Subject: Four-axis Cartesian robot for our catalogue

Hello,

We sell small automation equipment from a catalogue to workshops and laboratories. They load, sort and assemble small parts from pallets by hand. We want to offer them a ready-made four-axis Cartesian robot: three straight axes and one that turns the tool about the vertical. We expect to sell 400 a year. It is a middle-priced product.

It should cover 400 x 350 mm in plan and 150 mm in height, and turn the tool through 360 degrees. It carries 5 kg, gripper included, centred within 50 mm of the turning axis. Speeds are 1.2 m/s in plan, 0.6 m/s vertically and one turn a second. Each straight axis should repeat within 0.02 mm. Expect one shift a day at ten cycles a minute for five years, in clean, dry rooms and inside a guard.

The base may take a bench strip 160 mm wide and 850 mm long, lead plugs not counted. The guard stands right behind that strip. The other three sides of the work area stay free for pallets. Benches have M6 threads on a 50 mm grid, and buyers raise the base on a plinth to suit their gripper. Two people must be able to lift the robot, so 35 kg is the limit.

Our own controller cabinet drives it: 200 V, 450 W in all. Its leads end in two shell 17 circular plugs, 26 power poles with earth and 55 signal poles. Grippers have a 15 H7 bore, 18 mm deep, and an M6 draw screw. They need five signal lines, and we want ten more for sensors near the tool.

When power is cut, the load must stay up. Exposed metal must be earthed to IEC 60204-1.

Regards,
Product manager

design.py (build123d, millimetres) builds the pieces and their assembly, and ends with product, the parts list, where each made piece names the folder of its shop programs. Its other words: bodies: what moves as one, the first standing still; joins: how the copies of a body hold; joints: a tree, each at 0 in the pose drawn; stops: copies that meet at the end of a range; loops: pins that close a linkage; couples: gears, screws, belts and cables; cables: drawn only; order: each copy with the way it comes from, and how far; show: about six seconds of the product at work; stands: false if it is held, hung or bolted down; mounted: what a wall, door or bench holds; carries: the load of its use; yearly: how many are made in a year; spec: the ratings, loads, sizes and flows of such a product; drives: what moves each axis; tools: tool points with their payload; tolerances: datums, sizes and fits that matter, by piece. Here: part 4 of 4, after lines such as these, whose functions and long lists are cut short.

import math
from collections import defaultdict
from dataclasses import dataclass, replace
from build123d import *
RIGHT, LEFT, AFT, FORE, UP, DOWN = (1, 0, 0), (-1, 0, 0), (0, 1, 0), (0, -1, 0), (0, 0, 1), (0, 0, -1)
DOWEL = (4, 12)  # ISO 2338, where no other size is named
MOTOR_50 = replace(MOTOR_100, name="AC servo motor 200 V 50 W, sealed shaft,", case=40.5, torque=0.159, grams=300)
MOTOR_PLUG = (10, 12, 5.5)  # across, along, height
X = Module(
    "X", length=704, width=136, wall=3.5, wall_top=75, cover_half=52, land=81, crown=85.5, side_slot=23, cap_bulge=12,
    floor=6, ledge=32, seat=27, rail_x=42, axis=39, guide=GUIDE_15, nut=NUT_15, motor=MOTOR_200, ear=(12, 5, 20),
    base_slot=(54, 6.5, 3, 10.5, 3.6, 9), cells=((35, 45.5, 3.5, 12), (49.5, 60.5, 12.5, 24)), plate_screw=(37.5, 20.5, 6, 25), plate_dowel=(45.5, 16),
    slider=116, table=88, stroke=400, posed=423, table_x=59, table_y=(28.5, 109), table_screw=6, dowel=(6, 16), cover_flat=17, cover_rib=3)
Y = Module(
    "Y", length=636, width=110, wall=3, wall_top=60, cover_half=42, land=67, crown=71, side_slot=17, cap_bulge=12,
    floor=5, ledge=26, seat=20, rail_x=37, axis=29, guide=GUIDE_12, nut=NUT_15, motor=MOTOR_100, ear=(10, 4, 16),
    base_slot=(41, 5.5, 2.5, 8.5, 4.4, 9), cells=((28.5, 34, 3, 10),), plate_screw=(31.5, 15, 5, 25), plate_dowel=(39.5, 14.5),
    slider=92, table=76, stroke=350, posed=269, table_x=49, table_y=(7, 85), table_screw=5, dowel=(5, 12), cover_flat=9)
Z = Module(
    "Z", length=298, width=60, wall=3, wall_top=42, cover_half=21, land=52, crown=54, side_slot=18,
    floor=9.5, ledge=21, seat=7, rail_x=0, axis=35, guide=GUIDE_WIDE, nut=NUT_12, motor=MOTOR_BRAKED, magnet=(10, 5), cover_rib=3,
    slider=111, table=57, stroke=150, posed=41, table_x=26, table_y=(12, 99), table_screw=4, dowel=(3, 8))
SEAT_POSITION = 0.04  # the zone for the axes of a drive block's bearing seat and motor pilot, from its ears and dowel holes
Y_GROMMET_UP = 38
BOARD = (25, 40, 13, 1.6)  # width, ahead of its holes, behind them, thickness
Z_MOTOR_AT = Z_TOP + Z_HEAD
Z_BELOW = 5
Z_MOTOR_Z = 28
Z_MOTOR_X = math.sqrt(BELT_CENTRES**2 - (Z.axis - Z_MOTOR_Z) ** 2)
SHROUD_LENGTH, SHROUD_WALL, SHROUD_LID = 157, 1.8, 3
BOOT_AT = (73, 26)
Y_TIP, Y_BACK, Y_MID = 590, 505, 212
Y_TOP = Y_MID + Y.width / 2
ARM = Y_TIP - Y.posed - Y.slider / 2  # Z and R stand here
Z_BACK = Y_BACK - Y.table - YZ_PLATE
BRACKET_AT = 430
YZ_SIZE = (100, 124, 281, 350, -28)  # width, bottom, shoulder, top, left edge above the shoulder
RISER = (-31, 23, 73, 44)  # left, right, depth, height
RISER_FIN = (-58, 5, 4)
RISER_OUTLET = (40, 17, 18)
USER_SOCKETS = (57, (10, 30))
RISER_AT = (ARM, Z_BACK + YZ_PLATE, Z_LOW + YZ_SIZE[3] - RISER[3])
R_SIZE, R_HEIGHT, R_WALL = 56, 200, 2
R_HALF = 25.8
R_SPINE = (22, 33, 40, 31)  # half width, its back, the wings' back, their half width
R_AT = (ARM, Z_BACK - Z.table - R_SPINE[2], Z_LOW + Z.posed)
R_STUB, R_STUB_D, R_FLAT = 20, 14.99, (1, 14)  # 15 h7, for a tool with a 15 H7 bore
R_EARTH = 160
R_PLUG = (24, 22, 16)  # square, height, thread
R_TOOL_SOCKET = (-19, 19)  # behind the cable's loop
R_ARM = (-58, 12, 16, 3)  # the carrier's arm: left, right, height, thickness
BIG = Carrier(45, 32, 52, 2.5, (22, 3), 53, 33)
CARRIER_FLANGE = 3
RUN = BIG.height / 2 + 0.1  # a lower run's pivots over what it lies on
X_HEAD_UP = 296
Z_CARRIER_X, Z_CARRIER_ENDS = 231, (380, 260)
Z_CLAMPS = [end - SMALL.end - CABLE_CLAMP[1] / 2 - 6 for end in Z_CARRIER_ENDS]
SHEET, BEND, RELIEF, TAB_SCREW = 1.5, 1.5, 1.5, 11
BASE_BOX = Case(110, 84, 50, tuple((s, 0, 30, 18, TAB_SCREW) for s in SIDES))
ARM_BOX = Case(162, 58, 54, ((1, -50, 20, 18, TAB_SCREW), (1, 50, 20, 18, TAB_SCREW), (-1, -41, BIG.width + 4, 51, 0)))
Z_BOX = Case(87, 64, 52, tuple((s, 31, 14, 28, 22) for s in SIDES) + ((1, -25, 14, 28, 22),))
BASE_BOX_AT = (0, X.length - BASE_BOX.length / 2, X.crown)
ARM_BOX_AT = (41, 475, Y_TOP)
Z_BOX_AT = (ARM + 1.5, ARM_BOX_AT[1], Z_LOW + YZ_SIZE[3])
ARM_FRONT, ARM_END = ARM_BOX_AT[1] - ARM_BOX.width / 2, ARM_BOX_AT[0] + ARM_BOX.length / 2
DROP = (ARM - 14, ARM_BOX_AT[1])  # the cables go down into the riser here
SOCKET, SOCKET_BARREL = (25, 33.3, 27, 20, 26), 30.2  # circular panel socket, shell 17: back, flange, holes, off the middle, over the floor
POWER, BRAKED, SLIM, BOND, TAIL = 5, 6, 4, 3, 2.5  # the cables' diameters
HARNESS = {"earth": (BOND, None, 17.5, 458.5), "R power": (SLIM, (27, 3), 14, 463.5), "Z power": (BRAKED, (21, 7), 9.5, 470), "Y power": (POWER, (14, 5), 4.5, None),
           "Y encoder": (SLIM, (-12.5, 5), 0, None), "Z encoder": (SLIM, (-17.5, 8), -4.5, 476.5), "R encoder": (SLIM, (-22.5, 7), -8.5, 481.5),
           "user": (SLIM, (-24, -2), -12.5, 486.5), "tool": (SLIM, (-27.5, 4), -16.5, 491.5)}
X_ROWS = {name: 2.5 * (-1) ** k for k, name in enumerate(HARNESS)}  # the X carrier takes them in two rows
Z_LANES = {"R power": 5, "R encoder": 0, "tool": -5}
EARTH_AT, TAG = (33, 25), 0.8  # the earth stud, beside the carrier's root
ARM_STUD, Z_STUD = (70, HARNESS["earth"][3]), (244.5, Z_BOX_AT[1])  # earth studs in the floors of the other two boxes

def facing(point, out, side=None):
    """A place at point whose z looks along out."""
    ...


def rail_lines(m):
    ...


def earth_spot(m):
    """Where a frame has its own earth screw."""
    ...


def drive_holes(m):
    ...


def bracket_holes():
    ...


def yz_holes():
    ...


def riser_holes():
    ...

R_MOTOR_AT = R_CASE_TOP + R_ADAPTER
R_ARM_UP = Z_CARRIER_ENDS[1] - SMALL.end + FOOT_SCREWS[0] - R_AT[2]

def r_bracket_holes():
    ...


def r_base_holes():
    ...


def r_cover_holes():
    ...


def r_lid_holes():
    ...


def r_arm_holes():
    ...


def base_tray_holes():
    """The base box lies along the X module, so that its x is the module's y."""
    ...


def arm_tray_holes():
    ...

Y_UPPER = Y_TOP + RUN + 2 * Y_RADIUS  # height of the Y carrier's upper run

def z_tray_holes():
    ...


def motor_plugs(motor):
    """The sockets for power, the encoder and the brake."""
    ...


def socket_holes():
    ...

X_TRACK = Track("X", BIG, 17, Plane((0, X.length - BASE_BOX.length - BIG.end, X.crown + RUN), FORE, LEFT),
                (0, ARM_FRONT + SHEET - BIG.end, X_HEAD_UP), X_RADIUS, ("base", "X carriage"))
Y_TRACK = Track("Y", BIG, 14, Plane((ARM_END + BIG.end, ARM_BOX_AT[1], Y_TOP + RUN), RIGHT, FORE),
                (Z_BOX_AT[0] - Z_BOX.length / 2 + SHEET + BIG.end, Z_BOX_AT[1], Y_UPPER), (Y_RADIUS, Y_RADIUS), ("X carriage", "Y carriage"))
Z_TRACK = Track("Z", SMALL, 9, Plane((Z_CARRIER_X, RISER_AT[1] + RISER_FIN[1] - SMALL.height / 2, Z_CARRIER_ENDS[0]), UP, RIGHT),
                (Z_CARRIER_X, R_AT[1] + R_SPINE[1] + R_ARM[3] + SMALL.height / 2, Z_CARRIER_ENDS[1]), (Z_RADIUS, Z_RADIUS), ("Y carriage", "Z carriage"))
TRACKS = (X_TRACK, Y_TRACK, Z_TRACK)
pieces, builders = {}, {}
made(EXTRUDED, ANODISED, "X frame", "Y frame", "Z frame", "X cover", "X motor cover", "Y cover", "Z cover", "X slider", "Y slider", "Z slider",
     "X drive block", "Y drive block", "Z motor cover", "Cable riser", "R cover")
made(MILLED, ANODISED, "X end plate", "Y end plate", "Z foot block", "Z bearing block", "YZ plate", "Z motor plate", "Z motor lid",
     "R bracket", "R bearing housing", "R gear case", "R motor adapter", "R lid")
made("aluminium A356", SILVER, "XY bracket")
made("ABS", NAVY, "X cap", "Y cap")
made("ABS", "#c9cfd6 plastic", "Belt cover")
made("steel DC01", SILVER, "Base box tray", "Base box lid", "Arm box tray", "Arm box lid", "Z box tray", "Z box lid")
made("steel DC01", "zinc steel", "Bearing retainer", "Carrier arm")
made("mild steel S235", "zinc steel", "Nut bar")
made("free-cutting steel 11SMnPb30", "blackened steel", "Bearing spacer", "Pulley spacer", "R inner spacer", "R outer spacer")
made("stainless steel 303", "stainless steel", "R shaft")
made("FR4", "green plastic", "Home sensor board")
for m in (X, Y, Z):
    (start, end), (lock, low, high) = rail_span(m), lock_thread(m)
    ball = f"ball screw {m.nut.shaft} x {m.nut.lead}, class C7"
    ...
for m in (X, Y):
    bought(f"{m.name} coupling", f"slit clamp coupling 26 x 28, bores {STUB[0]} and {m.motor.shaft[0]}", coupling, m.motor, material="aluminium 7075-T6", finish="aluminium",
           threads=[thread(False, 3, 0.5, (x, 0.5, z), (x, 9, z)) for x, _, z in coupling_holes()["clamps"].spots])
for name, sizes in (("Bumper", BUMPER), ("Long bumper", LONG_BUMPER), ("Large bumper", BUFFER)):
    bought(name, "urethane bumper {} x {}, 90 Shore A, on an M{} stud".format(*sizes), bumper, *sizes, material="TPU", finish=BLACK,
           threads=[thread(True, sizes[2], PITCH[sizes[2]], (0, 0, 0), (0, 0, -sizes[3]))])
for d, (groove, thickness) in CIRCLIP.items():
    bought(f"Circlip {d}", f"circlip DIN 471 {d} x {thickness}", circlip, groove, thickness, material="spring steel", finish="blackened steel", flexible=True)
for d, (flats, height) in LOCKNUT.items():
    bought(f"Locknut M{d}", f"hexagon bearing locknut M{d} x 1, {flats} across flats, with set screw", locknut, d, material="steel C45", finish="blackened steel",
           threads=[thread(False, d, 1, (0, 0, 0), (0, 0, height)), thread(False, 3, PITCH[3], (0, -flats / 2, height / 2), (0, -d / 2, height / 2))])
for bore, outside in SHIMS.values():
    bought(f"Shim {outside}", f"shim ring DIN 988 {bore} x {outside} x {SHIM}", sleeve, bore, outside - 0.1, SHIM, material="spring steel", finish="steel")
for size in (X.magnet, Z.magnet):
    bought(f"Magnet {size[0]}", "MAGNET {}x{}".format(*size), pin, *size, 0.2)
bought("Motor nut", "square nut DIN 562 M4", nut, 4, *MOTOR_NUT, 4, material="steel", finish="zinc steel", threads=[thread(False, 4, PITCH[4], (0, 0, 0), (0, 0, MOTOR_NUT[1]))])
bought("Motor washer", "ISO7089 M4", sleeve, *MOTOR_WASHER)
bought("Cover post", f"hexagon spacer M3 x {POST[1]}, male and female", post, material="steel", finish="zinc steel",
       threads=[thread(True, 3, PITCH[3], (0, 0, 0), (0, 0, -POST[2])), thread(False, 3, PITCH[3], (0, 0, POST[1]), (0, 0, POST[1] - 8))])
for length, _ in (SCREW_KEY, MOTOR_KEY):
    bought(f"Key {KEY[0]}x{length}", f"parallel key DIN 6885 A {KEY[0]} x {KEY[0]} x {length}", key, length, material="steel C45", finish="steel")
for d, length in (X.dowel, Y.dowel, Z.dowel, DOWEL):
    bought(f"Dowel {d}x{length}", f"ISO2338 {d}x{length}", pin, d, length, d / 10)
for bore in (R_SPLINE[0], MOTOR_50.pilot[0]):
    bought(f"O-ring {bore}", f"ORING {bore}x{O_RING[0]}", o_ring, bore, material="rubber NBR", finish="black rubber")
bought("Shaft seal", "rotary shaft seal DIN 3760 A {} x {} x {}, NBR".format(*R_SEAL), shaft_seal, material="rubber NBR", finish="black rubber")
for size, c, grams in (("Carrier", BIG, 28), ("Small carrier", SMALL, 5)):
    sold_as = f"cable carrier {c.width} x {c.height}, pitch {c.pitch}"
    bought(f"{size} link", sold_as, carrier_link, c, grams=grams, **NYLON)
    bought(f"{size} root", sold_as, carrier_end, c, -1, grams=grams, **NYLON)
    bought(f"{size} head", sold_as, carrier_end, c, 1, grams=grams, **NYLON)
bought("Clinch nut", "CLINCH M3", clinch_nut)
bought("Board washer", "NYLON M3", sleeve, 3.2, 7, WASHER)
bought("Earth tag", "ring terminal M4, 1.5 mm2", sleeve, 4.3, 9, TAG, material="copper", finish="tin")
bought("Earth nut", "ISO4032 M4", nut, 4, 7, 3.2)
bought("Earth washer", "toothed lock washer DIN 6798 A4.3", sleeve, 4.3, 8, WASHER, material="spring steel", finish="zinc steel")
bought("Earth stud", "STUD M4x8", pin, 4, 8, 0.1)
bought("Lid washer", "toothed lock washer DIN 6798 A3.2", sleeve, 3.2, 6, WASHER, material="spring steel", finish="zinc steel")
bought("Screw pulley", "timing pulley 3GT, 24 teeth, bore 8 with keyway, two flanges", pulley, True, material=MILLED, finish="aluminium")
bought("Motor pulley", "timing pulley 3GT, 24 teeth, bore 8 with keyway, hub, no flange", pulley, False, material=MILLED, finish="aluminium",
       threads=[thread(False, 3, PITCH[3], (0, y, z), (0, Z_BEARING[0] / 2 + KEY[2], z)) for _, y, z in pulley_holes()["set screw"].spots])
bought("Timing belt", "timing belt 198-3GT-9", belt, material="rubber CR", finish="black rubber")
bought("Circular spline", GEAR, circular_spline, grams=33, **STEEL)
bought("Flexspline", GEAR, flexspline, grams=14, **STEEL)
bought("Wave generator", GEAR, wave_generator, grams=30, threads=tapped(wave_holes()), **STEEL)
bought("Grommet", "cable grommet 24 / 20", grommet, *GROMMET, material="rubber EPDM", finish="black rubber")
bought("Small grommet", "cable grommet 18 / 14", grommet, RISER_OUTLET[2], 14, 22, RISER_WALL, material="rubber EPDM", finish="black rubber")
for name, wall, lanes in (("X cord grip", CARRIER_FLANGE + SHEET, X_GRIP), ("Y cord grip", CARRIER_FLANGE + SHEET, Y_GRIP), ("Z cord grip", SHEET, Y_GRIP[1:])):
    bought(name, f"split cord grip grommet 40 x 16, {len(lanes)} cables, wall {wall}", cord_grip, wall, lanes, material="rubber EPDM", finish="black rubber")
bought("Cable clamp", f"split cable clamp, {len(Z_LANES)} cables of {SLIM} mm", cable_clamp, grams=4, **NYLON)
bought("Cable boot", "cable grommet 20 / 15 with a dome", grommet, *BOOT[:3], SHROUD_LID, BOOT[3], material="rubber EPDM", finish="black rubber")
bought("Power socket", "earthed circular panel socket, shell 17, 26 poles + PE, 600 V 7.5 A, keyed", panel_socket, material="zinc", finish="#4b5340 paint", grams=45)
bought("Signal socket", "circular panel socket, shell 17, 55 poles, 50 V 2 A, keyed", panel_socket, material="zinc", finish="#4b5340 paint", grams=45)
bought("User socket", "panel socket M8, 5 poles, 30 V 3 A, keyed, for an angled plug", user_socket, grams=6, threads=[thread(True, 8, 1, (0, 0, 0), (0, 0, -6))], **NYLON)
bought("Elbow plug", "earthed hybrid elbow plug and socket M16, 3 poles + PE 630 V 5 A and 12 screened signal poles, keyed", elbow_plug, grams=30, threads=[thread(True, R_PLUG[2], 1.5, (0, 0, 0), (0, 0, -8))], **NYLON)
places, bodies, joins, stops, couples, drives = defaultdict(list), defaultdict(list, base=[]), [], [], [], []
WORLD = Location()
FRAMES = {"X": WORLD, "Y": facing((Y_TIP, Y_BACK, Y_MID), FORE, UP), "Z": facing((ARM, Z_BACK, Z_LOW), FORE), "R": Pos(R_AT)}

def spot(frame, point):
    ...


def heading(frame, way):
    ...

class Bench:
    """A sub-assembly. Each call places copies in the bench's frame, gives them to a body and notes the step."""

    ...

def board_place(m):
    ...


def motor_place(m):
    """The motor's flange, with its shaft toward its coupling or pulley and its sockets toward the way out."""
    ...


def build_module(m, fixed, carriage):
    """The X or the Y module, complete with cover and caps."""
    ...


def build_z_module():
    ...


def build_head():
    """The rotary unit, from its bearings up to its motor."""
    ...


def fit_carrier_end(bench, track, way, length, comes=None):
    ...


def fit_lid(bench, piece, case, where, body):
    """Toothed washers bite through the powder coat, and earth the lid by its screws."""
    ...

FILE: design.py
def build_robot():
    robot = Bench("robot", WORLD, "base")
    robot.take(build_module(X, "base", "X carriage"), UP, 100)

    # The base box, with the controller's sockets
    box, box_at, holes = Bench("base box", WORLD, "base"), Pos(BASE_BOX_AT) * Rot(0, 0, 90), base_tray_holes()
    tray_copy = box.put("Base box tray", box_at)
    box.clinch(holes, box_at, tray_copy)
    for piece, point in zip(("Power socket", "Signal socket"), holes["sockets"].spots):
        where = box_at * facing(point, RIGHT)
        box.put(piece, where, AFT)
        box.screws("Button", 3, 5, socket_holes()["screws"], where)
    box.screws("Button", 4, 8, holes["earth"], box_at)
    box.terminals(box_at * facing(Vector(holes["earth"].spots[0]) + Vector(SHEET, 0, 0), RIGHT), 2)
    fit_carrier_end(box, X_TRACK, -1, 6)
    box.rubber("X cord grip", facing((0, X.length - BASE_BOX.length + SHEET, X.crown + RUN), AFT), FORE, tray_copy)
    robot.take(box, UP, 60)
    robot.locked(5, holes["cover"], box_at)
    robot.rubber("Grommet", box_at * Pos(holes["motor leads"].spots[0]), UP, "X motor cover-1")

    # The arm on its bracket
    robot.body, bracket_at, holes = "X carriage", Pos(0, BRACKET_AT, X.table), bracket_holes()
    bracket_copy = robot.put("XY bracket", bracket_at, UP, 80)
    robot.screws("Cap", 6, 70, replace(holes["spot faces"], sink=(0, holes["spot faces"].depth)), bracket_at, travel=200)
    robot.dowels(Y.dowel, holes["arm dowels"], bracket_at, bracket_copy)
    robot.take(build_module(Y, "X carriage", "Y carriage"), UP, 120)
    robot.screws("Cap", 5, 16, holes["arm bolts"], bracket_at)
    box, box_at, holes = Bench("arm box", WORLD, "X carriage"), Pos(ARM_BOX_AT), arm_tray_holes()
    tray_copy = box.put("Arm box tray", box_at)
    box.clinch(holes, box_at, tray_copy)
    box.stud(holes["earth"], box_at, tray_copy, 2)
    robot.take(box, UP, 60)
    robot.locked(8, holes["frame"], box_at)
    robot.rubber("Grommet", box_at * Pos(holes["motor leads"].spots[0]), UP, "Y frame-1")
    fit_carrier_end(robot, X_TRACK, 1, 6)
    fit_carrier_end(robot, Y_TRACK, -1, 6)
    robot.rubber("X cord grip", facing((0, ARM_FRONT + SHEET - CARRIER_FLANGE, X_HEAD_UP), FORE), FORE, tray_copy)
    robot.rubber("Y cord grip", facing((ARM_END - SHEET, ARM_BOX_AT[1], Y_TOP + RUN), LEFT), RIGHT, tray_copy)

    # The YZ plate with its riser, and the Z module
    robot.body, plate, riser_at, holes = "Y carriage", Bench("YZ plate", WORLD, "Y carriage"), Pos(RISER_AT), yz_holes()
    plate_copy = plate.put("YZ plate", FRAMES["Z"])
    plate.dowels(DOWEL, holes["Z dowels"], FRAMES["Z"], plate_copy)
    riser_copy = plate.put("Cable riser", riser_at, AFT)
    plate.rubber("Small grommet", riser_at * facing(riser_holes()["motor leads"].spots[0], RIGHT), RIGHT, riser_copy)
    plate.screws("Cap", 4, 16, holes["riser"], FRAMES["Z"])
    plate.each("User socket", riser_holes()["user sockets"], riser_at)
    fit_carrier_end(plate, Z_TRACK, -1, 6)
    plate.cable_clamp(RISER_AT[1] + RISER_FIN[1], Z_CLAMPS[0], FORE)
    robot.take(plate, FORE, 100)
    robot.screws("Cap", 5, 16, holes["Y slider"], FRAMES["Z"])
    robot.take(build_z_module(), UP, 80)
    robot.screws("Cap", 4, 16, holes["Z frame"], FRAMES["Z"])
    box, box_at = Bench("Z box", WORLD, "Y carriage"), Pos(Z_BOX_AT)
    tray_copy = box.put("Z box tray", box_at)
    box.clinch(z_tray_holes(), box_at, tray_copy)
    box.stud(z_tray_holes()["earth"], box_at, tray_copy, 1)
    box.rubber("Z cord grip", facing((*DROP, Z_BOX_AT[2] + SHEET), UP, AFT), UP, tray_copy)
    robot.take(box, UP, 60)
    robot.locked(8, z_tray_holes()["riser"], box_at)
    fit_carrier_end(robot, Y_TRACK, 1, 6, UP)

    # The head
    robot.body, bracket, head_at = "Z carriage", Bench("R bracket", FRAMES["R"], "Z carriage"), FRAMES["R"]
    arm_at, holes = Pos(0, R_SPINE[1], R_ARM_UP), r_bracket_holes()
    bracket.dowels(DOWEL, holes["head dowels"], WORLD, bracket.put("R bracket"))
    bracket.earth(holes["earth"])
    bracket.put("R lid", WORLD, FORE)
    bracket.screws("Button", 3, 12, r_lid_holes()["spine"], proud=R_SPINE[1] - R_HALF)
    bracket.put("Elbow plug", Pos(0, 0, R_HEIGHT), UP)
    bracket.put("User socket", Pos(*R_TOOL_SOCKET, R_HEIGHT), UP)
    bracket.put("Carrier arm", arm_at, AFT)
    bracket.screws("Button", 3, 8, r_arm_holes()["bracket"], arm_at)
    fit_carrier_end(bracket, Z_TRACK, 1, 5)
    bracket.cable_clamp(R_AT[1] + R_SPINE[1] + R_ARM[3], Z_CLAMPS[1], AFT)
    robot.take(bracket, FORE, 60)
    robot.screws("Button", 4, 14, holes["Z slider"], head_at)
    robot.take(build_head(), FORE, 60)
    robot.screws("Cap", 4, 60, r_base_holes()["bracket"], head_at)
    robot.put("R cover", head_at, DOWN, R_HEIGHT)
    for holes in r_cover_holes().values():
        robot.locked(8, holes, head_at, travel=12)

    for track in TRACKS:
        piece = "Carrier link" if track.carrier is BIG else "Small carrier link"
        for k, where in enumerate(track.places()[1:-1]):
            robot.put(piece, where, body=track.link_body(k), in_place="opened")

    # The cables are drawn in before the lids and the motors' covers go on; they are no steps of this order
    fit_lid(robot, "Base box lid", BASE_BOX, Pos(BASE_BOX_AT) * Rot(0, 0, 90), "base")
    fit_lid(robot, "Arm box lid", ARM_BOX, Pos(ARM_BOX_AT), "X carriage")
    fit_lid(robot, "Z box lid", Z_BOX, Pos(Z_BOX_AT), "Y carriage")
    return robot.steps


order = build_robot()


def copies(name):
    shape = builders[name]()
    return [where * shape for where in places[name]]


if __name__ == "__main__":
    assembly = Compound(children=[
        *copies("X frame"),  # X frame
        *copies("Y frame"),  # Y frame
        *copies("Z frame"),  # Z frame
        *copies("X cover"),  # X cover
        *copies("X motor cover"),  # X motor cover
        *copies("Y cover"),  # Y cover
        *copies("Z cover"),  # Z cover
        *copies("X slider"),  # X slider
        *copies("Y slider"),  # Y slider
        *copies("Z slider"),  # Z slider
        *copies("X drive block"),  # X drive block
        *copies("Y drive block"),  # Y drive block
        *copies("Z motor cover"),  # Z motor cover
        *copies("Cable riser"),  # Cable riser
        *copies("R cover"),  # R cover
        *copies("X end plate"),  # X end plate
        *copies("Y end plate"),  # Y end plate
        *copies("Z foot block"),  # Z foot block
        *copies("Z bearing block"),  # Z bearing block
        *copies("YZ plate"),  # YZ plate
        *copies("Z motor plate"),  # Z motor plate
        *copies("Z motor lid"),  # Z motor lid
        *copies("R bracket"),  # R bracket
        *copies("R bearing housing"),  # R bearing housing
        *copies("R gear case"),  # R gear case
        *copies("R motor adapter"),  # R motor adapter
        *copies("R lid"),  # R lid
        *copies("XY bracket"),  # XY bracket
        *copies("X cap"),  # X cap
        *copies("Y cap"),  # Y cap
        *copies("Belt cover"),  # Belt cover
        *copies("Base box tray"),  # Base box tray
        *copies("Base box lid"),  # Base box lid
        *copies("Arm box tray"),  # Arm box tray
        *copies("Arm box lid"),  # Arm box lid
        *copies("Z box tray"),  # Z box tray
        *copies("Z box lid"),  # Z box lid
        *copies("Bearing retainer"),  # Bearing retainer
        *copies("Carrier arm"),  # Carrier arm
        *copies("Nut bar"),  # Nut bar
        *copies("Bearing spacer"),  # Bearing spacer
        *copies("Pulley spacer"),  # Pulley spacer
        *copies("R inner spacer"),  # R inner spacer
        *copies("R outer spacer"),  # R outer spacer
        *copies("R shaft"),  # R shaft
        *copies("Home sensor board"),  # Home sensor board
        *copies("X rail"),  # X rail
        *copies("X guide block"),  # X guide block
        *copies("X ball screw"),  # X ball screw
        *copies("Ball nut 15"),  # Ball nut 15
        *copies("Y rail"),  # Y rail
        *copies("Y guide block"),  # Y guide block
        *copies("Y ball screw"),  # Y ball screw
        *copies("Z rail"),  # Z rail
        *copies("Z guide block"),  # Z guide block
        *copies("Z ball screw"),  # Z ball screw
        *copies("Ball nut 12"),  # Ball nut 12
        *copies("X coupling"),  # X coupling
        *copies("Y coupling"),  # Y coupling
        *copies("Bumper"),  # Bumper
        *copies("Long bumper"),  # Long bumper
        *copies("Large bumper"),  # Large bumper
        *copies("Circlip 6"),  # Circlip 6
        *copies("Circlip 8"),  # Circlip 8
        *copies("Locknut M8"),  # Locknut M8
        *copies("Locknut M10"),  # Locknut M10
        *copies("Locknut M17"),  # Locknut M17
        *copies("Shim 26"),  # Shim 26
        *copies("Shim 19"),  # Shim 19
        *copies("Shim 30"),  # Shim 30
        *copies("Magnet 6"),  # Magnet 6
        *copies("Magnet 10"),  # Magnet 10
        *copies("Motor nut"),  # Motor nut
        *copies("Motor washer"),  # Motor washer
        *copies("Cover post"),  # Cover post
        *copies("Key 2x10"),  # Key 2x10
        *copies("Key 2x14"),  # Key 2x14
        *copies("Dowel 6x16"),  # Dowel 6x16
        *copies("Dowel 5x12"),  # Dowel 5x12
        *copies("Dowel 3x8"),  # Dowel 3x8
        *copies("Dowel 4x12"),  # Dowel 4x12
        *copies("O-ring 40"),  # O-ring 40
        *copies("O-ring 30"),  # O-ring 30
        *copies("Shaft seal"),  # Shaft seal
        *copies("Carrier link"),  # Carrier link
        *copies("Carrier root"),  # Carrier root
        *copies("Carrier head"),  # Carrier head
        *copies("Small carrier link"),  # Small carrier link
        *copies("Small carrier root"),  # Small carrier root
        *copies("Small carrier head"),  # Small carrier head
        *copies("Clinch nut"),  # Clinch nut
        *copies("Board washer"),  # Board washer
        *copies("Earth tag"),  # Earth tag
        *copies("Earth nut"),  # Earth nut
        *copies("Earth washer"),  # Earth washer
        *copies("Earth stud"),  # Earth stud
        *copies("Lid washer"),  # Lid washer
        *copies("Screw pulley"),  # Screw pulley
        *copies("Motor pulley"),  # Motor pulley
        *copies("Timing belt"),  # Timing belt
        *copies("Circular spline"),  # Circular spline
        *copies("Flexspline"),  # Flexspline
        *copies("Wave generator"),  # Wave generator
        *copies("Grommet"),  # Grommet
        *copies("Small grommet"),  # Small grommet
        *copies("X cord grip"),  # X cord grip
        *copies("Y cord grip"),  # Y cord grip
        *copies("Z cord grip"),  # Z cord grip
        *copies("Cable clamp"),  # Cable clamp
        *copies("Cable boot"),  # Cable boot
        *copies("Power socket"),  # Power socket
        *copies("Signal socket"),  # Signal socket
        *copies("User socket"),  # User socket
        *copies("Elbow plug"),  # Elbow plug
        *copies("Bearing 7000 inner"),  # Bearing 7000 inner
        *copies("Bearing 7000 outer"),  # Bearing 7000 outer
        *copies("X motor stator"),  # X motor stator
        *copies("X motor rotor"),  # X motor rotor

        *copies("X motor encoder"),  # X motor encoder
        *copies("Bearing 608 inner"),  # Bearing 608 inner
        *copies("Bearing 608 outer"),  # Bearing 608 outer
        *copies("Y motor stator"),  # Y motor stator
        *copies("Y motor rotor"),  # Y motor rotor
        *copies("Y motor encoder"),  # Y motor encoder
        *copies("Bearing 626 inner"),  # Bearing 626 inner
        *copies("Bearing 626 outer"),  # Bearing 626 outer
        *copies("Bearing 7198 inner"),  # Bearing 7198 inner
        *copies("Bearing 7198 outer"),  # Bearing 7198 outer
        *copies("Z motor stator"),  # Z motor stator
        *copies("Z motor rotor"),  # Z motor rotor
        *copies("Z motor encoder"),  # Z motor encoder
        *copies("Z motor brake"),  # Z motor brake
        *copies("Bearing 71903 inner"),  # Bearing 71903 inner
        *copies("Bearing 71903 outer"),  # Bearing 71903 outer
        *copies("R motor stator"),  # R motor stator
        *copies("R motor rotor"),  # R motor rotor
        *copies("R motor encoder"),  # R motor encoder
        *copies("Button screw M3x5"),  # Button screw M3x5
        *copies("Button screw M3x6"),  # Button screw M3x6
        *copies("Button screw M3x8"),  # Button screw M3x8
        *copies("Button screw M3x10"),  # Button screw M3x10
        *copies("Button screw M3x12"),  # Button screw M3x12
        *copies("Button screw M4x8"),  # Button screw M4x8
        *copies("Button screw M4x14"),  # Button screw M4x14
        *copies("Button screw M4x16"),  # Button screw M4x16
        *copies("Cap screw M2.5x12"),  # Cap screw M2.5x12
        *copies("Cap screw M3x8"),  # Cap screw M3x8
        *copies("Cap screw M3x10"),  # Cap screw M3x10
        *copies("Cap screw M3x12"),  # Cap screw M3x12
        *copies("Cap screw M3x20"),  # Cap screw M3x20
        *copies("Cap screw M3x25"),  # Cap screw M3x25
        *copies("Cap screw M3x50"),  # Cap screw M3x50
        *copies("Cap screw M4x10"),  # Cap screw M4x10
        *copies("Cap screw M4x12"),  # Cap screw M4x12
        *copies("Cap screw M4x14"),  # Cap screw M4x14
        *copies("Cap screw M4x16"),  # Cap screw M4x16
        *copies("Cap screw M4x60"),  # Cap screw M4x60
        *copies("Cap screw M5x16"),  # Cap screw M5x16
        *copies("Cap screw M5x20"),  # Cap screw M5x20
        *copies("Cap screw M5x25"),  # Cap screw M5x25
        *copies("Cap screw M6x25"),  # Cap screw M6x25
        *copies("Cap screw M6x70"),  # Cap screw M6x70
        *copies("Set screw M3x3"),  # Set screw M3x3
        *copies("Set screw M3x4"),  # Set screw M3x4
        *copies("Set screw M4x6"),  # Set screw M4x6
    ])

# ---------------------------------------------------------------- joints
RANGES = {"X": [X.first - X.posed, X.first + X.stroke - X.posed], "Y": [Y.posed - Y.first - Y.stroke, Y.posed - Y.first], "Z": [-Z_BELOW, Z.stroke - Z_BELOW], "R": [-180, 180]}


def joint(name, kind, on, moves, at, axis):
    return {"name": name, "type": kind, "on": on, "moves": moves, "at": list(at), "axis": list(axis), **({"range": RANGES[name]} if name in RANGES else {})}


joints, loops = [], []
for m, fixed, way in ((X, "base", AFT), (Y, "X carriage", RIGHT), (Z, "Y carriage", UP)):
    middle = spot(FRAMES[m.name], (0, m.posed + m.slider / 2, m.axis))
    joints.append(joint(m.name, "slide", fixed, f"{m.name} carriage", middle, way))
    joints.append(joint(f"{m.name} screw", "hinge", fixed, f"{m.name} screw", middle, heading(FRAMES[m.name], AFT)))
joints += [joint("Z motor", "hinge", "Y carriage", "Z motor", spot(FRAMES["Z"], (Z_MOTOR_X, Z_MOTOR_AT, Z_MOTOR_Z)), UP),
           joint("R", "hinge", "Z carriage", "R output", R_AT, UP),
           joint("R motor", "hinge", "Z carriage", "R motor", spot(FRAMES["R"], (0, 0, R_MOTOR_AT)), UP)]
for track in TRACKS:
    pins, pin_axis = [list(track.plane.from_local_coords(p)) for p in track.pivots()], list(track.plane.z_dir)
    for k, turn in enumerate(track.turns()):
        hinge = joint(f"{track.axis} pivot {k + 1}", "hinge", track.link_body(k - 1), track.link_body(k), pins[k], pin_axis)
        joints.append({**hinge, "range": [-turn, track.carrier.bend - turn], "limp": True})
    loops.append({"between": [track.link_body(track.links - 1), track.bodies[1]], "at": pins[-1], "axis": pin_axis})


def move(start, end, seconds):
    count = math.ceil(max(abs(end[t.axis] - start[t.axis]) / (t.carrier.pitch / 8) for t in TRACKS))
    moving = [(t, t.turns()) for t in TRACKS if end[t.axis] != start[t.axis]]
    steps = []
    for k in range(1, count + 1):
        pose = {axis: start[axis] + (end[axis] - start[axis]) * k / count for axis in start}
        for track, posed in moving:
            pose.update({f"{track.axis} pivot {i + 1}": round(a - b, 4) for i, (a, b) in enumerate(zip(track.turns(pose[track.axis]), posed))})
        share = (math.acos(1 - 2 * k / count) - math.acos(1 - 2 * (k - 1) / count)) / math.pi
        steps.append({"move": pose, "seconds": round(seconds * share, 3), "steady": True})
    return steps


# Pick and place: lift a part, carry it to the far corner of the workspace while turning it, set it down, and go to the near corner for the next.
(X_FAR, X_NEAR), (Y_NEAR, Y_FAR), (Z_DOWN, Z_UP), (_, R_TURNED) = RANGES.values()
STATIONS = [dict(zip("XYZR", pose)) for pose in ((0, 0, 0, 0), (0, 0, Z_UP, 0), (X_FAR, Y_FAR, Z_UP, R_TURNED), (X_FAR, Y_FAR, Z_DOWN, R_TURNED),
                                                 (X_FAR, Y_FAR, Z_UP, R_TURNED), (X_NEAR, Y_NEAR, Z_UP, 0), (X_NEAR, Y_NEAR, Z_DOWN, 0))]
show = [step for start, end, seconds in zip(STATIONS, STATIONS[1:], (0.6, 1.8, 0.6, 0.6, 1.8, 0.6)) for step in move(start, end, seconds)]

# ---------------------------------------------------------------- wiring
LEAST_BEND = 3  # cable diameters, where a cable lies still
GREEN = "#7fae1f plastic"
SOCKET_BACK, SOCKET_UP, BOX_FRONT = X.length - 11, X.crown + SOCKET[4], X.length - BASE_BOX.length
X_LOWER, Y_LOWER = X.crown + RUN, Y_TOP + RUN  # heights of the carriers' lower runs
RISER_SIDE = RISER_AT[0] + RISER[1]
OUTLET = RISER_AT[1] + RISER_OUTLET[0], RISER_AT[2] + RISER_OUTLET[1]
Z_DESCENT = (ARM + YZ_SIZE[0] / 2 + 8, Z_BACK + 7, 156)  # behind the motor cover, and the bottom of the loop under it
HEAD_LOOP = (203, 324, 195, 19)  # the free loop to the head: where it rises, its bottom, its radius


def bent(body, d, *turns, frame=WORLD, radius=0):
    """A cable's way through one body: straight between the points given, with an arc at each."""
    points, radius = [Vector(spot(frame, p)) for p in turns], radius or LEAST_BEND * d
    ways = [(b - a).normalized() for a, b in zip(points, points[1:])]
    run = [(points[0], ways[0])]
    for corner, before, after in zip(points[1:], ways, ways[1:]):
        half = math.radians(before.get_angle(after)) / 2
        reach, rise = radius * math.tan(half), radius / math.cos(half) - radius
        run += [(corner - before * reach, before), (corner + (after - before).normalized() * rise, (before + after).normalized()), (corner + after * reach, after)]
    run.append((points[-1], ways[-1]))
    kept = [run[0], *(here for last, here in zip(run, run[1:]) if (here[0] - last[0]).length > 1)]
    return [[body, spot(WORLD, p), heading(WORLD, way)] for p, way in kept]


def carried(track, aside, inward=0):
    """Through each link, in a lane and a row."""
    pins = [track.plane.from_local_coords(p) + Vector(aside) for p in track.pivots()]
    return [[track.link_body(k), spot(WORLD, (a + b) / 2 + track.plane.z_dir.cross(b - a).normalized() * inward), heading(WORLD, b - a)]
            for k, (a, b) in enumerate(zip(pins, pins[1:]))]


def plug_at(m, k, sunk=0, back=0):
    """On a motor's power, encoder or brake socket: its top, or so far down its side."""
    return Vector(spot(FRAMES[m.name] * motor_place(m), motor_plugs(m.motor)[k] - Vector(0, sunk, back)))


def cable(d, *runs, finish="black rubber"):
    return {"d": d, "finish": finish, "through": [point for run in runs for point in run]}


def to_x_motor(k, d):
    side, end = (1, -1)[k], plug_at(X, k)
    x, y, z = side * 4, (end.Y + X.leads_at) / 2, SOCKET_UP - 2
    return cable(d, bent("base", d, (side * 14, SOCKET_BACK, z), (side * 14, y, z), (x, y, X.crown + 5), (x, y, end.Z)))


def through_x(name, before, after):
    """Through the X carrier: before leads up to it in the base box, and after on from it in the arm box."""
    (d, _, lane, _), row = HARNESS[name], X_ROWS[name]
    return (bent("base", d, *before, (lane, BOX_FRONT + 14, X_LOWER + row), (lane, BOX_FRONT - 10, X_LOWER + row)) + carried(X_TRACK, (lane, 0, 0), row)
            + bent("X carriage", d, (lane, ARM_FRONT - 8, X_HEAD_UP - row), *after))


def through_y(name, *after):
    d, _, _, lane = HARNESS[name]
    return carried(Y_TRACK, (0, lane - ARM_BOX_AT[1], 0)) + bent("Y carriage", d, (DROP[0] + 22, lane, Y_UPPER), *after)


def to_arm(name, *turns):
    x, up = HARNESS[name][1]
    return through_x(name, [(x, y, SOCKET_UP + up) for y in (SOCKET_BACK, SOCKET_BACK - 30)], turns)


def to_y_motor(name, k):
    d, _, lane, _ = HARNESS[name]
    side, end = (1, -1)[k], plug_at(Y, k)
    x, y = Y_TIP - Y.leads_at + side * 4, Y_BACK - Y_GROMMET_UP + side * 3
    return cable(d, to_arm(name, (lane, y, X_HEAD_UP - X_ROWS[name]), (x, y, Y_TOP + 6), (x, y, Y_TOP - 8), (end.X, end.Y - 2, end.Z + 7), (end.X, end.Y - 2, end.Z)))


def to_riser(name, *turns):
    """Through both large carriers and down into the riser; turns lead on from there."""
    (_, _, x, y), z = HARNESS[name], X_HEAD_UP - X_ROWS[name]
    arm = to_arm(name, (x, y + 4, z), (ARM_END - 70, y, z), (ARM_END - 20, y, Y_LOWER), (ARM_END + 10, y, Y_LOWER))
    return arm + through_y(name, (DROP[0], y, Y_UPPER), *turns)


def to_user_sockets():
    """The cable ends at the lower socket, and five of its cores go on to the upper one."""
    (d, _, _, lane), x, y = HARNESS["user"], RISER_SIDE - 6, RISER_AT[1] + USER_SOCKETS[0]
    low, high = (RISER_AT[2] + up for up in USER_SOCKETS[1])
    return [cable(d, to_riser("user", (DROP[0], lane, low - 1.5), (x, y, low - 1.5))),
            cable(TAIL, bent("Y carriage", TAIL, (x, y, low + 2), (x - 12, y, low + 2), (x - 12, y, high), (x, y, high)), finish="grey plastic")]


def to_z_motor(name, k, side):
    d, _, _, lane = HARNESS[name]
    (y, z), (down_x, down_y, bottom), end = OUTLET, Z_DESCENT, plug_at(Z, k, 2.5, MOTOR_PLUG[1] / 2)
    boot_x, boot_y, boot_z = spot(FRAMES["Z"], (BOOT_AT[0], Z_MOTOR_AT - SHROUD_LENGTH, BOOT_AT[1]))
    y, down_x, boot_x = y - side * 3, down_x - side * 3, boot_x - side * 3
    return cable(d, to_riser(name, (DROP[0], lane, z), (RISER_SIDE - 8, y, z), (down_x, y, z), (down_x, down_y, z), (down_x, down_y, bottom), (boot_x, boot_y, bottom),
                             (boot_x, boot_y, boot_z + 10), (end.X, end.Y, boot_z + 38), end))


def to_head(name):
    """Clamped at both ends of the Z carrier; the three are tied together in the free loop."""
    (d, _, _, lane), aside = HARNESS[name], Z_LANES[name]
    (x, y, bottom, radius), (_, root_y, root_z), (_, head_y, head_z) = HEAD_LOOP, Z_TRACK.plane.origin, Z_TRACK.head
    plug = Vector(spot(FRAMES["R"], (-R_PLUG[0] / 2 - 7, 0, R_HEIGHT + R_PLUG[1] / 2 + 2))) - Vector(0, 0.55, 0.65) * aside
    row, x, y, turn = Z_CARRIER_X + aside, x + 0.85 * aside, y - 0.55 * aside, RISER_AT[2] - 5
    return cable(d, to_riser(name, (DROP[0], lane, turn), (row, root_y, turn), (row, root_y, root_z - 15)), carried(Z_TRACK, (aside, 0, 0)),
                 bent("Z carriage", d, (row, head_y, head_z - 15), (row, head_y, bottom), (x, y, bottom), (x, y, plug.Z), plug, radius=radius))


def to_tool_socket():
    top, low = R_HEIGHT - 8, R_HEIGHT - 22
    return cable(TAIL, bent("Z carriage", TAIL, (-4, 4, top), (-4, 4, low), (*R_TOOL_SOCKET, low), (*R_TOOL_SOCKET, R_HEIGHT - 6), frame=FRAMES["R"]), finish="grey plastic")


def in_head(k, d):
    x, y, z = spot(facing((0, 0, R_MOTOR_AT), DOWN), motor_plugs(MOTOR_50)[k] - Vector(0, 2.5, MOTOR_PLUG[1] / 2))
    top = R_HEIGHT - 8
    return cable(d, bent("Z carriage", d, (x / 2, 0, top), (x / 2, 0, top - 12), (x, y, top - 44), (x, y, z), frame=FRAMES["R"]))


def from_board(m, body):
    """From a home sensor's plug into the encoder's."""
    start = Vector(spot(board_place(m), (0, BOARD[2] - 1, BOARD[3] + 2)))
    end = Vector(spot(FRAMES[m.name].inverse(), plug_at(m, 1, 2.5, MOTOR_PLUG[1] / 2 * (1 if m is Z else -1))))
    if m is Z:
        turns = [(start.X, start.Y - 10, start.Z), (end.X, start.Y - 10, end.Z - 6), end - Vector(0, 0, 3.5)]
    else:
        turns = [(start.X, m.drive_at + m.drive_length + 8, start.Z), (end.X, end.Y - 28, start.Z), (end.X, end.Y - 8, end.Z), end]
    return cable(TAIL, bent(body, TAIL, start, *turns, frame=FRAMES[m.name]), finish="grey plastic")


def to_earth():
    (x, up), y, low = EARTH_AT, BOX_FRONT + SHEET + BOND * 0.6, X.crown + 9
    start = Vector(SOCKET[3] + 2, SOCKET_BACK, SOCKET_UP - 7)
    return cable(BOND, bent("base", BOND, start, start - Vector(0, 12, 0), (x, y + 40, low), (x, y, low), (x, y, X.crown + up - 4.5)), finish=GREEN)


def bonds():
    """From the base box's stud to the arm box's, and from there to the Z box's."""
    (_, _, lane, y), row, lift = HARNESS["earth"], X_ROWS["earth"], SHEET + BOND * 0.6
    (x, up), wall, top = EARTH_AT, BOX_FRONT + lift, X.crown + BASE_BOX.height - 8
    stud, floor, z, far = ARM_STUD[0], Y_TOP + lift, X_HEAD_UP - row, Z_BOX_AT[2] + lift
    first = through_x("earth", [(x, wall, X.crown + up + 4.5), (x, wall, top), (x, wall + 45, top), (x, wall + 45, X_LOWER + row)],
                      [(lane, y + 4, z), (stud - 34, y, z), (stud - 16, y, floor), (stud - 4.5, y, floor)])
    arm = bent("X carriage", BOND, (stud + 4.5, y, floor), (stud + 14, y, floor), (ARM_END - 16, y, Y_LOWER), (ARM_END + 10, y, Y_LOWER))
    second = through_y("earth", (Z_STUD[0], y, Y_UPPER), (Z_STUD[0], y, far), (Z_STUD[0], Z_STUD[1] - 4.5, far))
    return [cable(BOND, first, finish=GREEN), cable(BOND, arm, second, finish=GREEN)]


def frame_earth(m, body):
    """From the earth core in a motor's plug to the frame's own screw."""
    (x, y, z), plug = earth_spot(m), Vector(spot(FRAMES[m.name].inverse(), plug_at(m, 2 if m is Z else 0, 2.5)))
    wide, long, lift = MOTOR_PLUG[0] / 2, MOTOR_PLUG[1] / 2, TAIL * 0.6
    if m is X:
        turns = [plug + Vector(wide, 0, 0), (x, plug.Y, plug.Z), (x, plug.Y, z + lift), (x, y + 4.5, z + lift)]
    elif m is Y:
        turns = [plug - Vector(0, long, 0), plug - Vector(0, long + 5, 0), (x, y + 10, z + lift), (x, y + 4.5, z + lift)]
    else:
        turns = [plug + Vector(0, -long, 4.5), (plug.X, y + 22, plug.Z + 6), (plug.X - 20, y, plug.Z + 6), (x + 7, y, plug.Z + 6), (x + lift, y, z + 4.5)]
    return cable(TAIL, bent(body, TAIL, *turns, frame=FRAMES[m.name]), finish=GREEN)


def head_earth():
    y, top = R_HALF - TAIL * 0.6, R_HEIGHT - 8
    return cable(TAIL, bent("Z carriage", TAIL, (0, 5, top), (0, 5, top - 7), (0, y, R_EARTH + 12), (0, y, R_EARTH + 4.5), frame=FRAMES["R"]), finish=GREEN)


# The controller stands in a cabinet of its own, with the mains breaker and a fuse for each rail, and plugs into the two sockets of the base box.
# Rails:  motor bus, 280 V DC from 200-230 V AC, 450 W rated and 13 A peak in all;  24 V, 1 A, for the brake, the home sensors and the user's lines;
#         5 V, 0.6 A, from the drives for the encoders, with a 3.6 V back-up cell.
# Moving cables are fine-stranded carrier cables with thin ETFE cores, a screen and a PUR sheath; the drives limit the current in them.
# Power socket, 14 of 26 poles of 7.5 A, and earth:
#   X motor, 1.6 A rated, 4.9 A peak    drive 1    X power, 4 x 0.5 mm2 in 5 mm
#   Y motor, 0.9 A rated, 2.8 A peak    drive 2    Y power, 4 x 0.3 mm2 in 5 mm, through the X carrier
#   Z motor, 0.9 A rated, 2.8 A peak    drive 3    Z power, 6 x 0.3 mm2 in 6 mm, through the X and Y carriers; it plugs in at the brake, and a tail goes on to the windings
#   Z brake, 24 V, 0.3 A                brake output of drive 3, two cores of Z power; it locks without current
#   R motor, 0.6 A rated, 1.8 A peak    drive 4    R power, 4 x 0.2 mm2 in 4 mm, through all three carriers to the elbow plug's power poles
#   earth                               1.5 mm2 to the stud in the base box, and on to those in the arm box and the Z box; each lid by toothed washers;
#                                       a core and the screen to each motor, and a tail from that core to a screw in each frame and in the head
# Signal socket, 48 of 55 poles of 2 A; cores of 0.08 mm2, ten at most in 4 mm:
#   X, Y, Z and R encoders, 6 cores each (5 V, back-up cell and data, a pair each)    feedback inputs of drives 1 to 4    X, Y, Z and R encoder
#   X, Y and Z home sensors, 24 V, 15 mA each    home inputs of drives 1 to 3    three cores of each encoder cable, and a tail from its plug
#   user's lines, 2 x 5 cores           the controller's I/O    user, to the two sockets on the riser; their plugs are angled, to clear the Y carrier
#   tool's lines, 5 cores               the controller's I/O    tool, through all three carriers to the socket on the head
#   R encoder and tool take 11 of the elbow plug's 12 signal poles. If R loses its count, it is zeroed by the two setting pins.
# The robot works inside a guard. The stop button and the gate switch are wired to the cabinet in two channels: they open the motor bus's contactors,
# drop the brake, and short each motor's windings through its drive's dynamic brake, so that no axis coasts.
cables = [
    to_x_motor(0, POWER), to_x_motor(1, SLIM),
    to_y_motor("Y power", 0), to_y_motor("Y encoder", 1),
    to_z_motor("Z power", 2, 1), to_z_motor("Z encoder", 1, -1),
    cable(SLIM, bent("Y carriage", SLIM, plug_at(Z, 2, 2.5, -MOTOR_PLUG[1] / 2), plug_at(Z, 0, 2.5, MOTOR_PLUG[1] / 2))),
    *map(to_head, Z_LANES), in_head(0, SLIM), in_head(1, SLIM), to_tool_socket(), *to_user_sockets(),
    from_board(X, "base"), from_board(Y, "X carriage"), from_board(Z, "Y carriage"),
    to_earth(), *bonds(), frame_earth(X, "base"), frame_earth(Y, "X carriage"), frame_earth(Z, "Y carriage"), head_earth(),
]


def drive_tolerances(m):
    """The screw's fixed bearings and the motor stand in line with the tail bearing by the block's ears and dowel holes"""
    holes, ears = drive_holes(m), [[x, m.drive_length / 2 - 2 * DOWEL[0], m.seat] for x in rail_lines(m)]

    def middles(g):
        return [spot(WORLD, Vector(p) - Vector(g.out) * g.depth / 2) for p in g.spots]

    seats = [{"at": middles(g)[0], "d": g.d, "size": "H7", "position": SEAT_POSITION} for g in (holes["bearing seat"], holes["motor pilot"])]
    return {"datums": [ears[0], *middles(holes["dowels"])], "features": seats + [{"at": p, "place": SEAT_POSITION / 2} for p in ears]}


product = {
    "name": "Four-axis cantilever Cartesian robot",
    "yearly": 400,
    "pieces": pieces,
    "bodies": dict(bodies),
    "joins": joins,
    "joints": joints,
    "stops": stops,
    "loops": loops,
    "couples": couples,
    "drives": drives,
    "tools": [{"on": "R shaft-1", "at": spot(FRAMES["R"], (0, 0, -R_STUB)), "payload_kg": 5}],
    "tolerances": {f"{m.name} drive block": drive_tolerances(m) for m in (X, Y)},
    "cables": cables,
    "order": order,
    "show": show,
    "carries": [{"on": ["R shaft-1"], "newtons": 50}],
    "stands": False,
    "mounted": ["X frame-1"],
    "spec": {"grams": 28500, "volts": 200, "watts": 450},
}
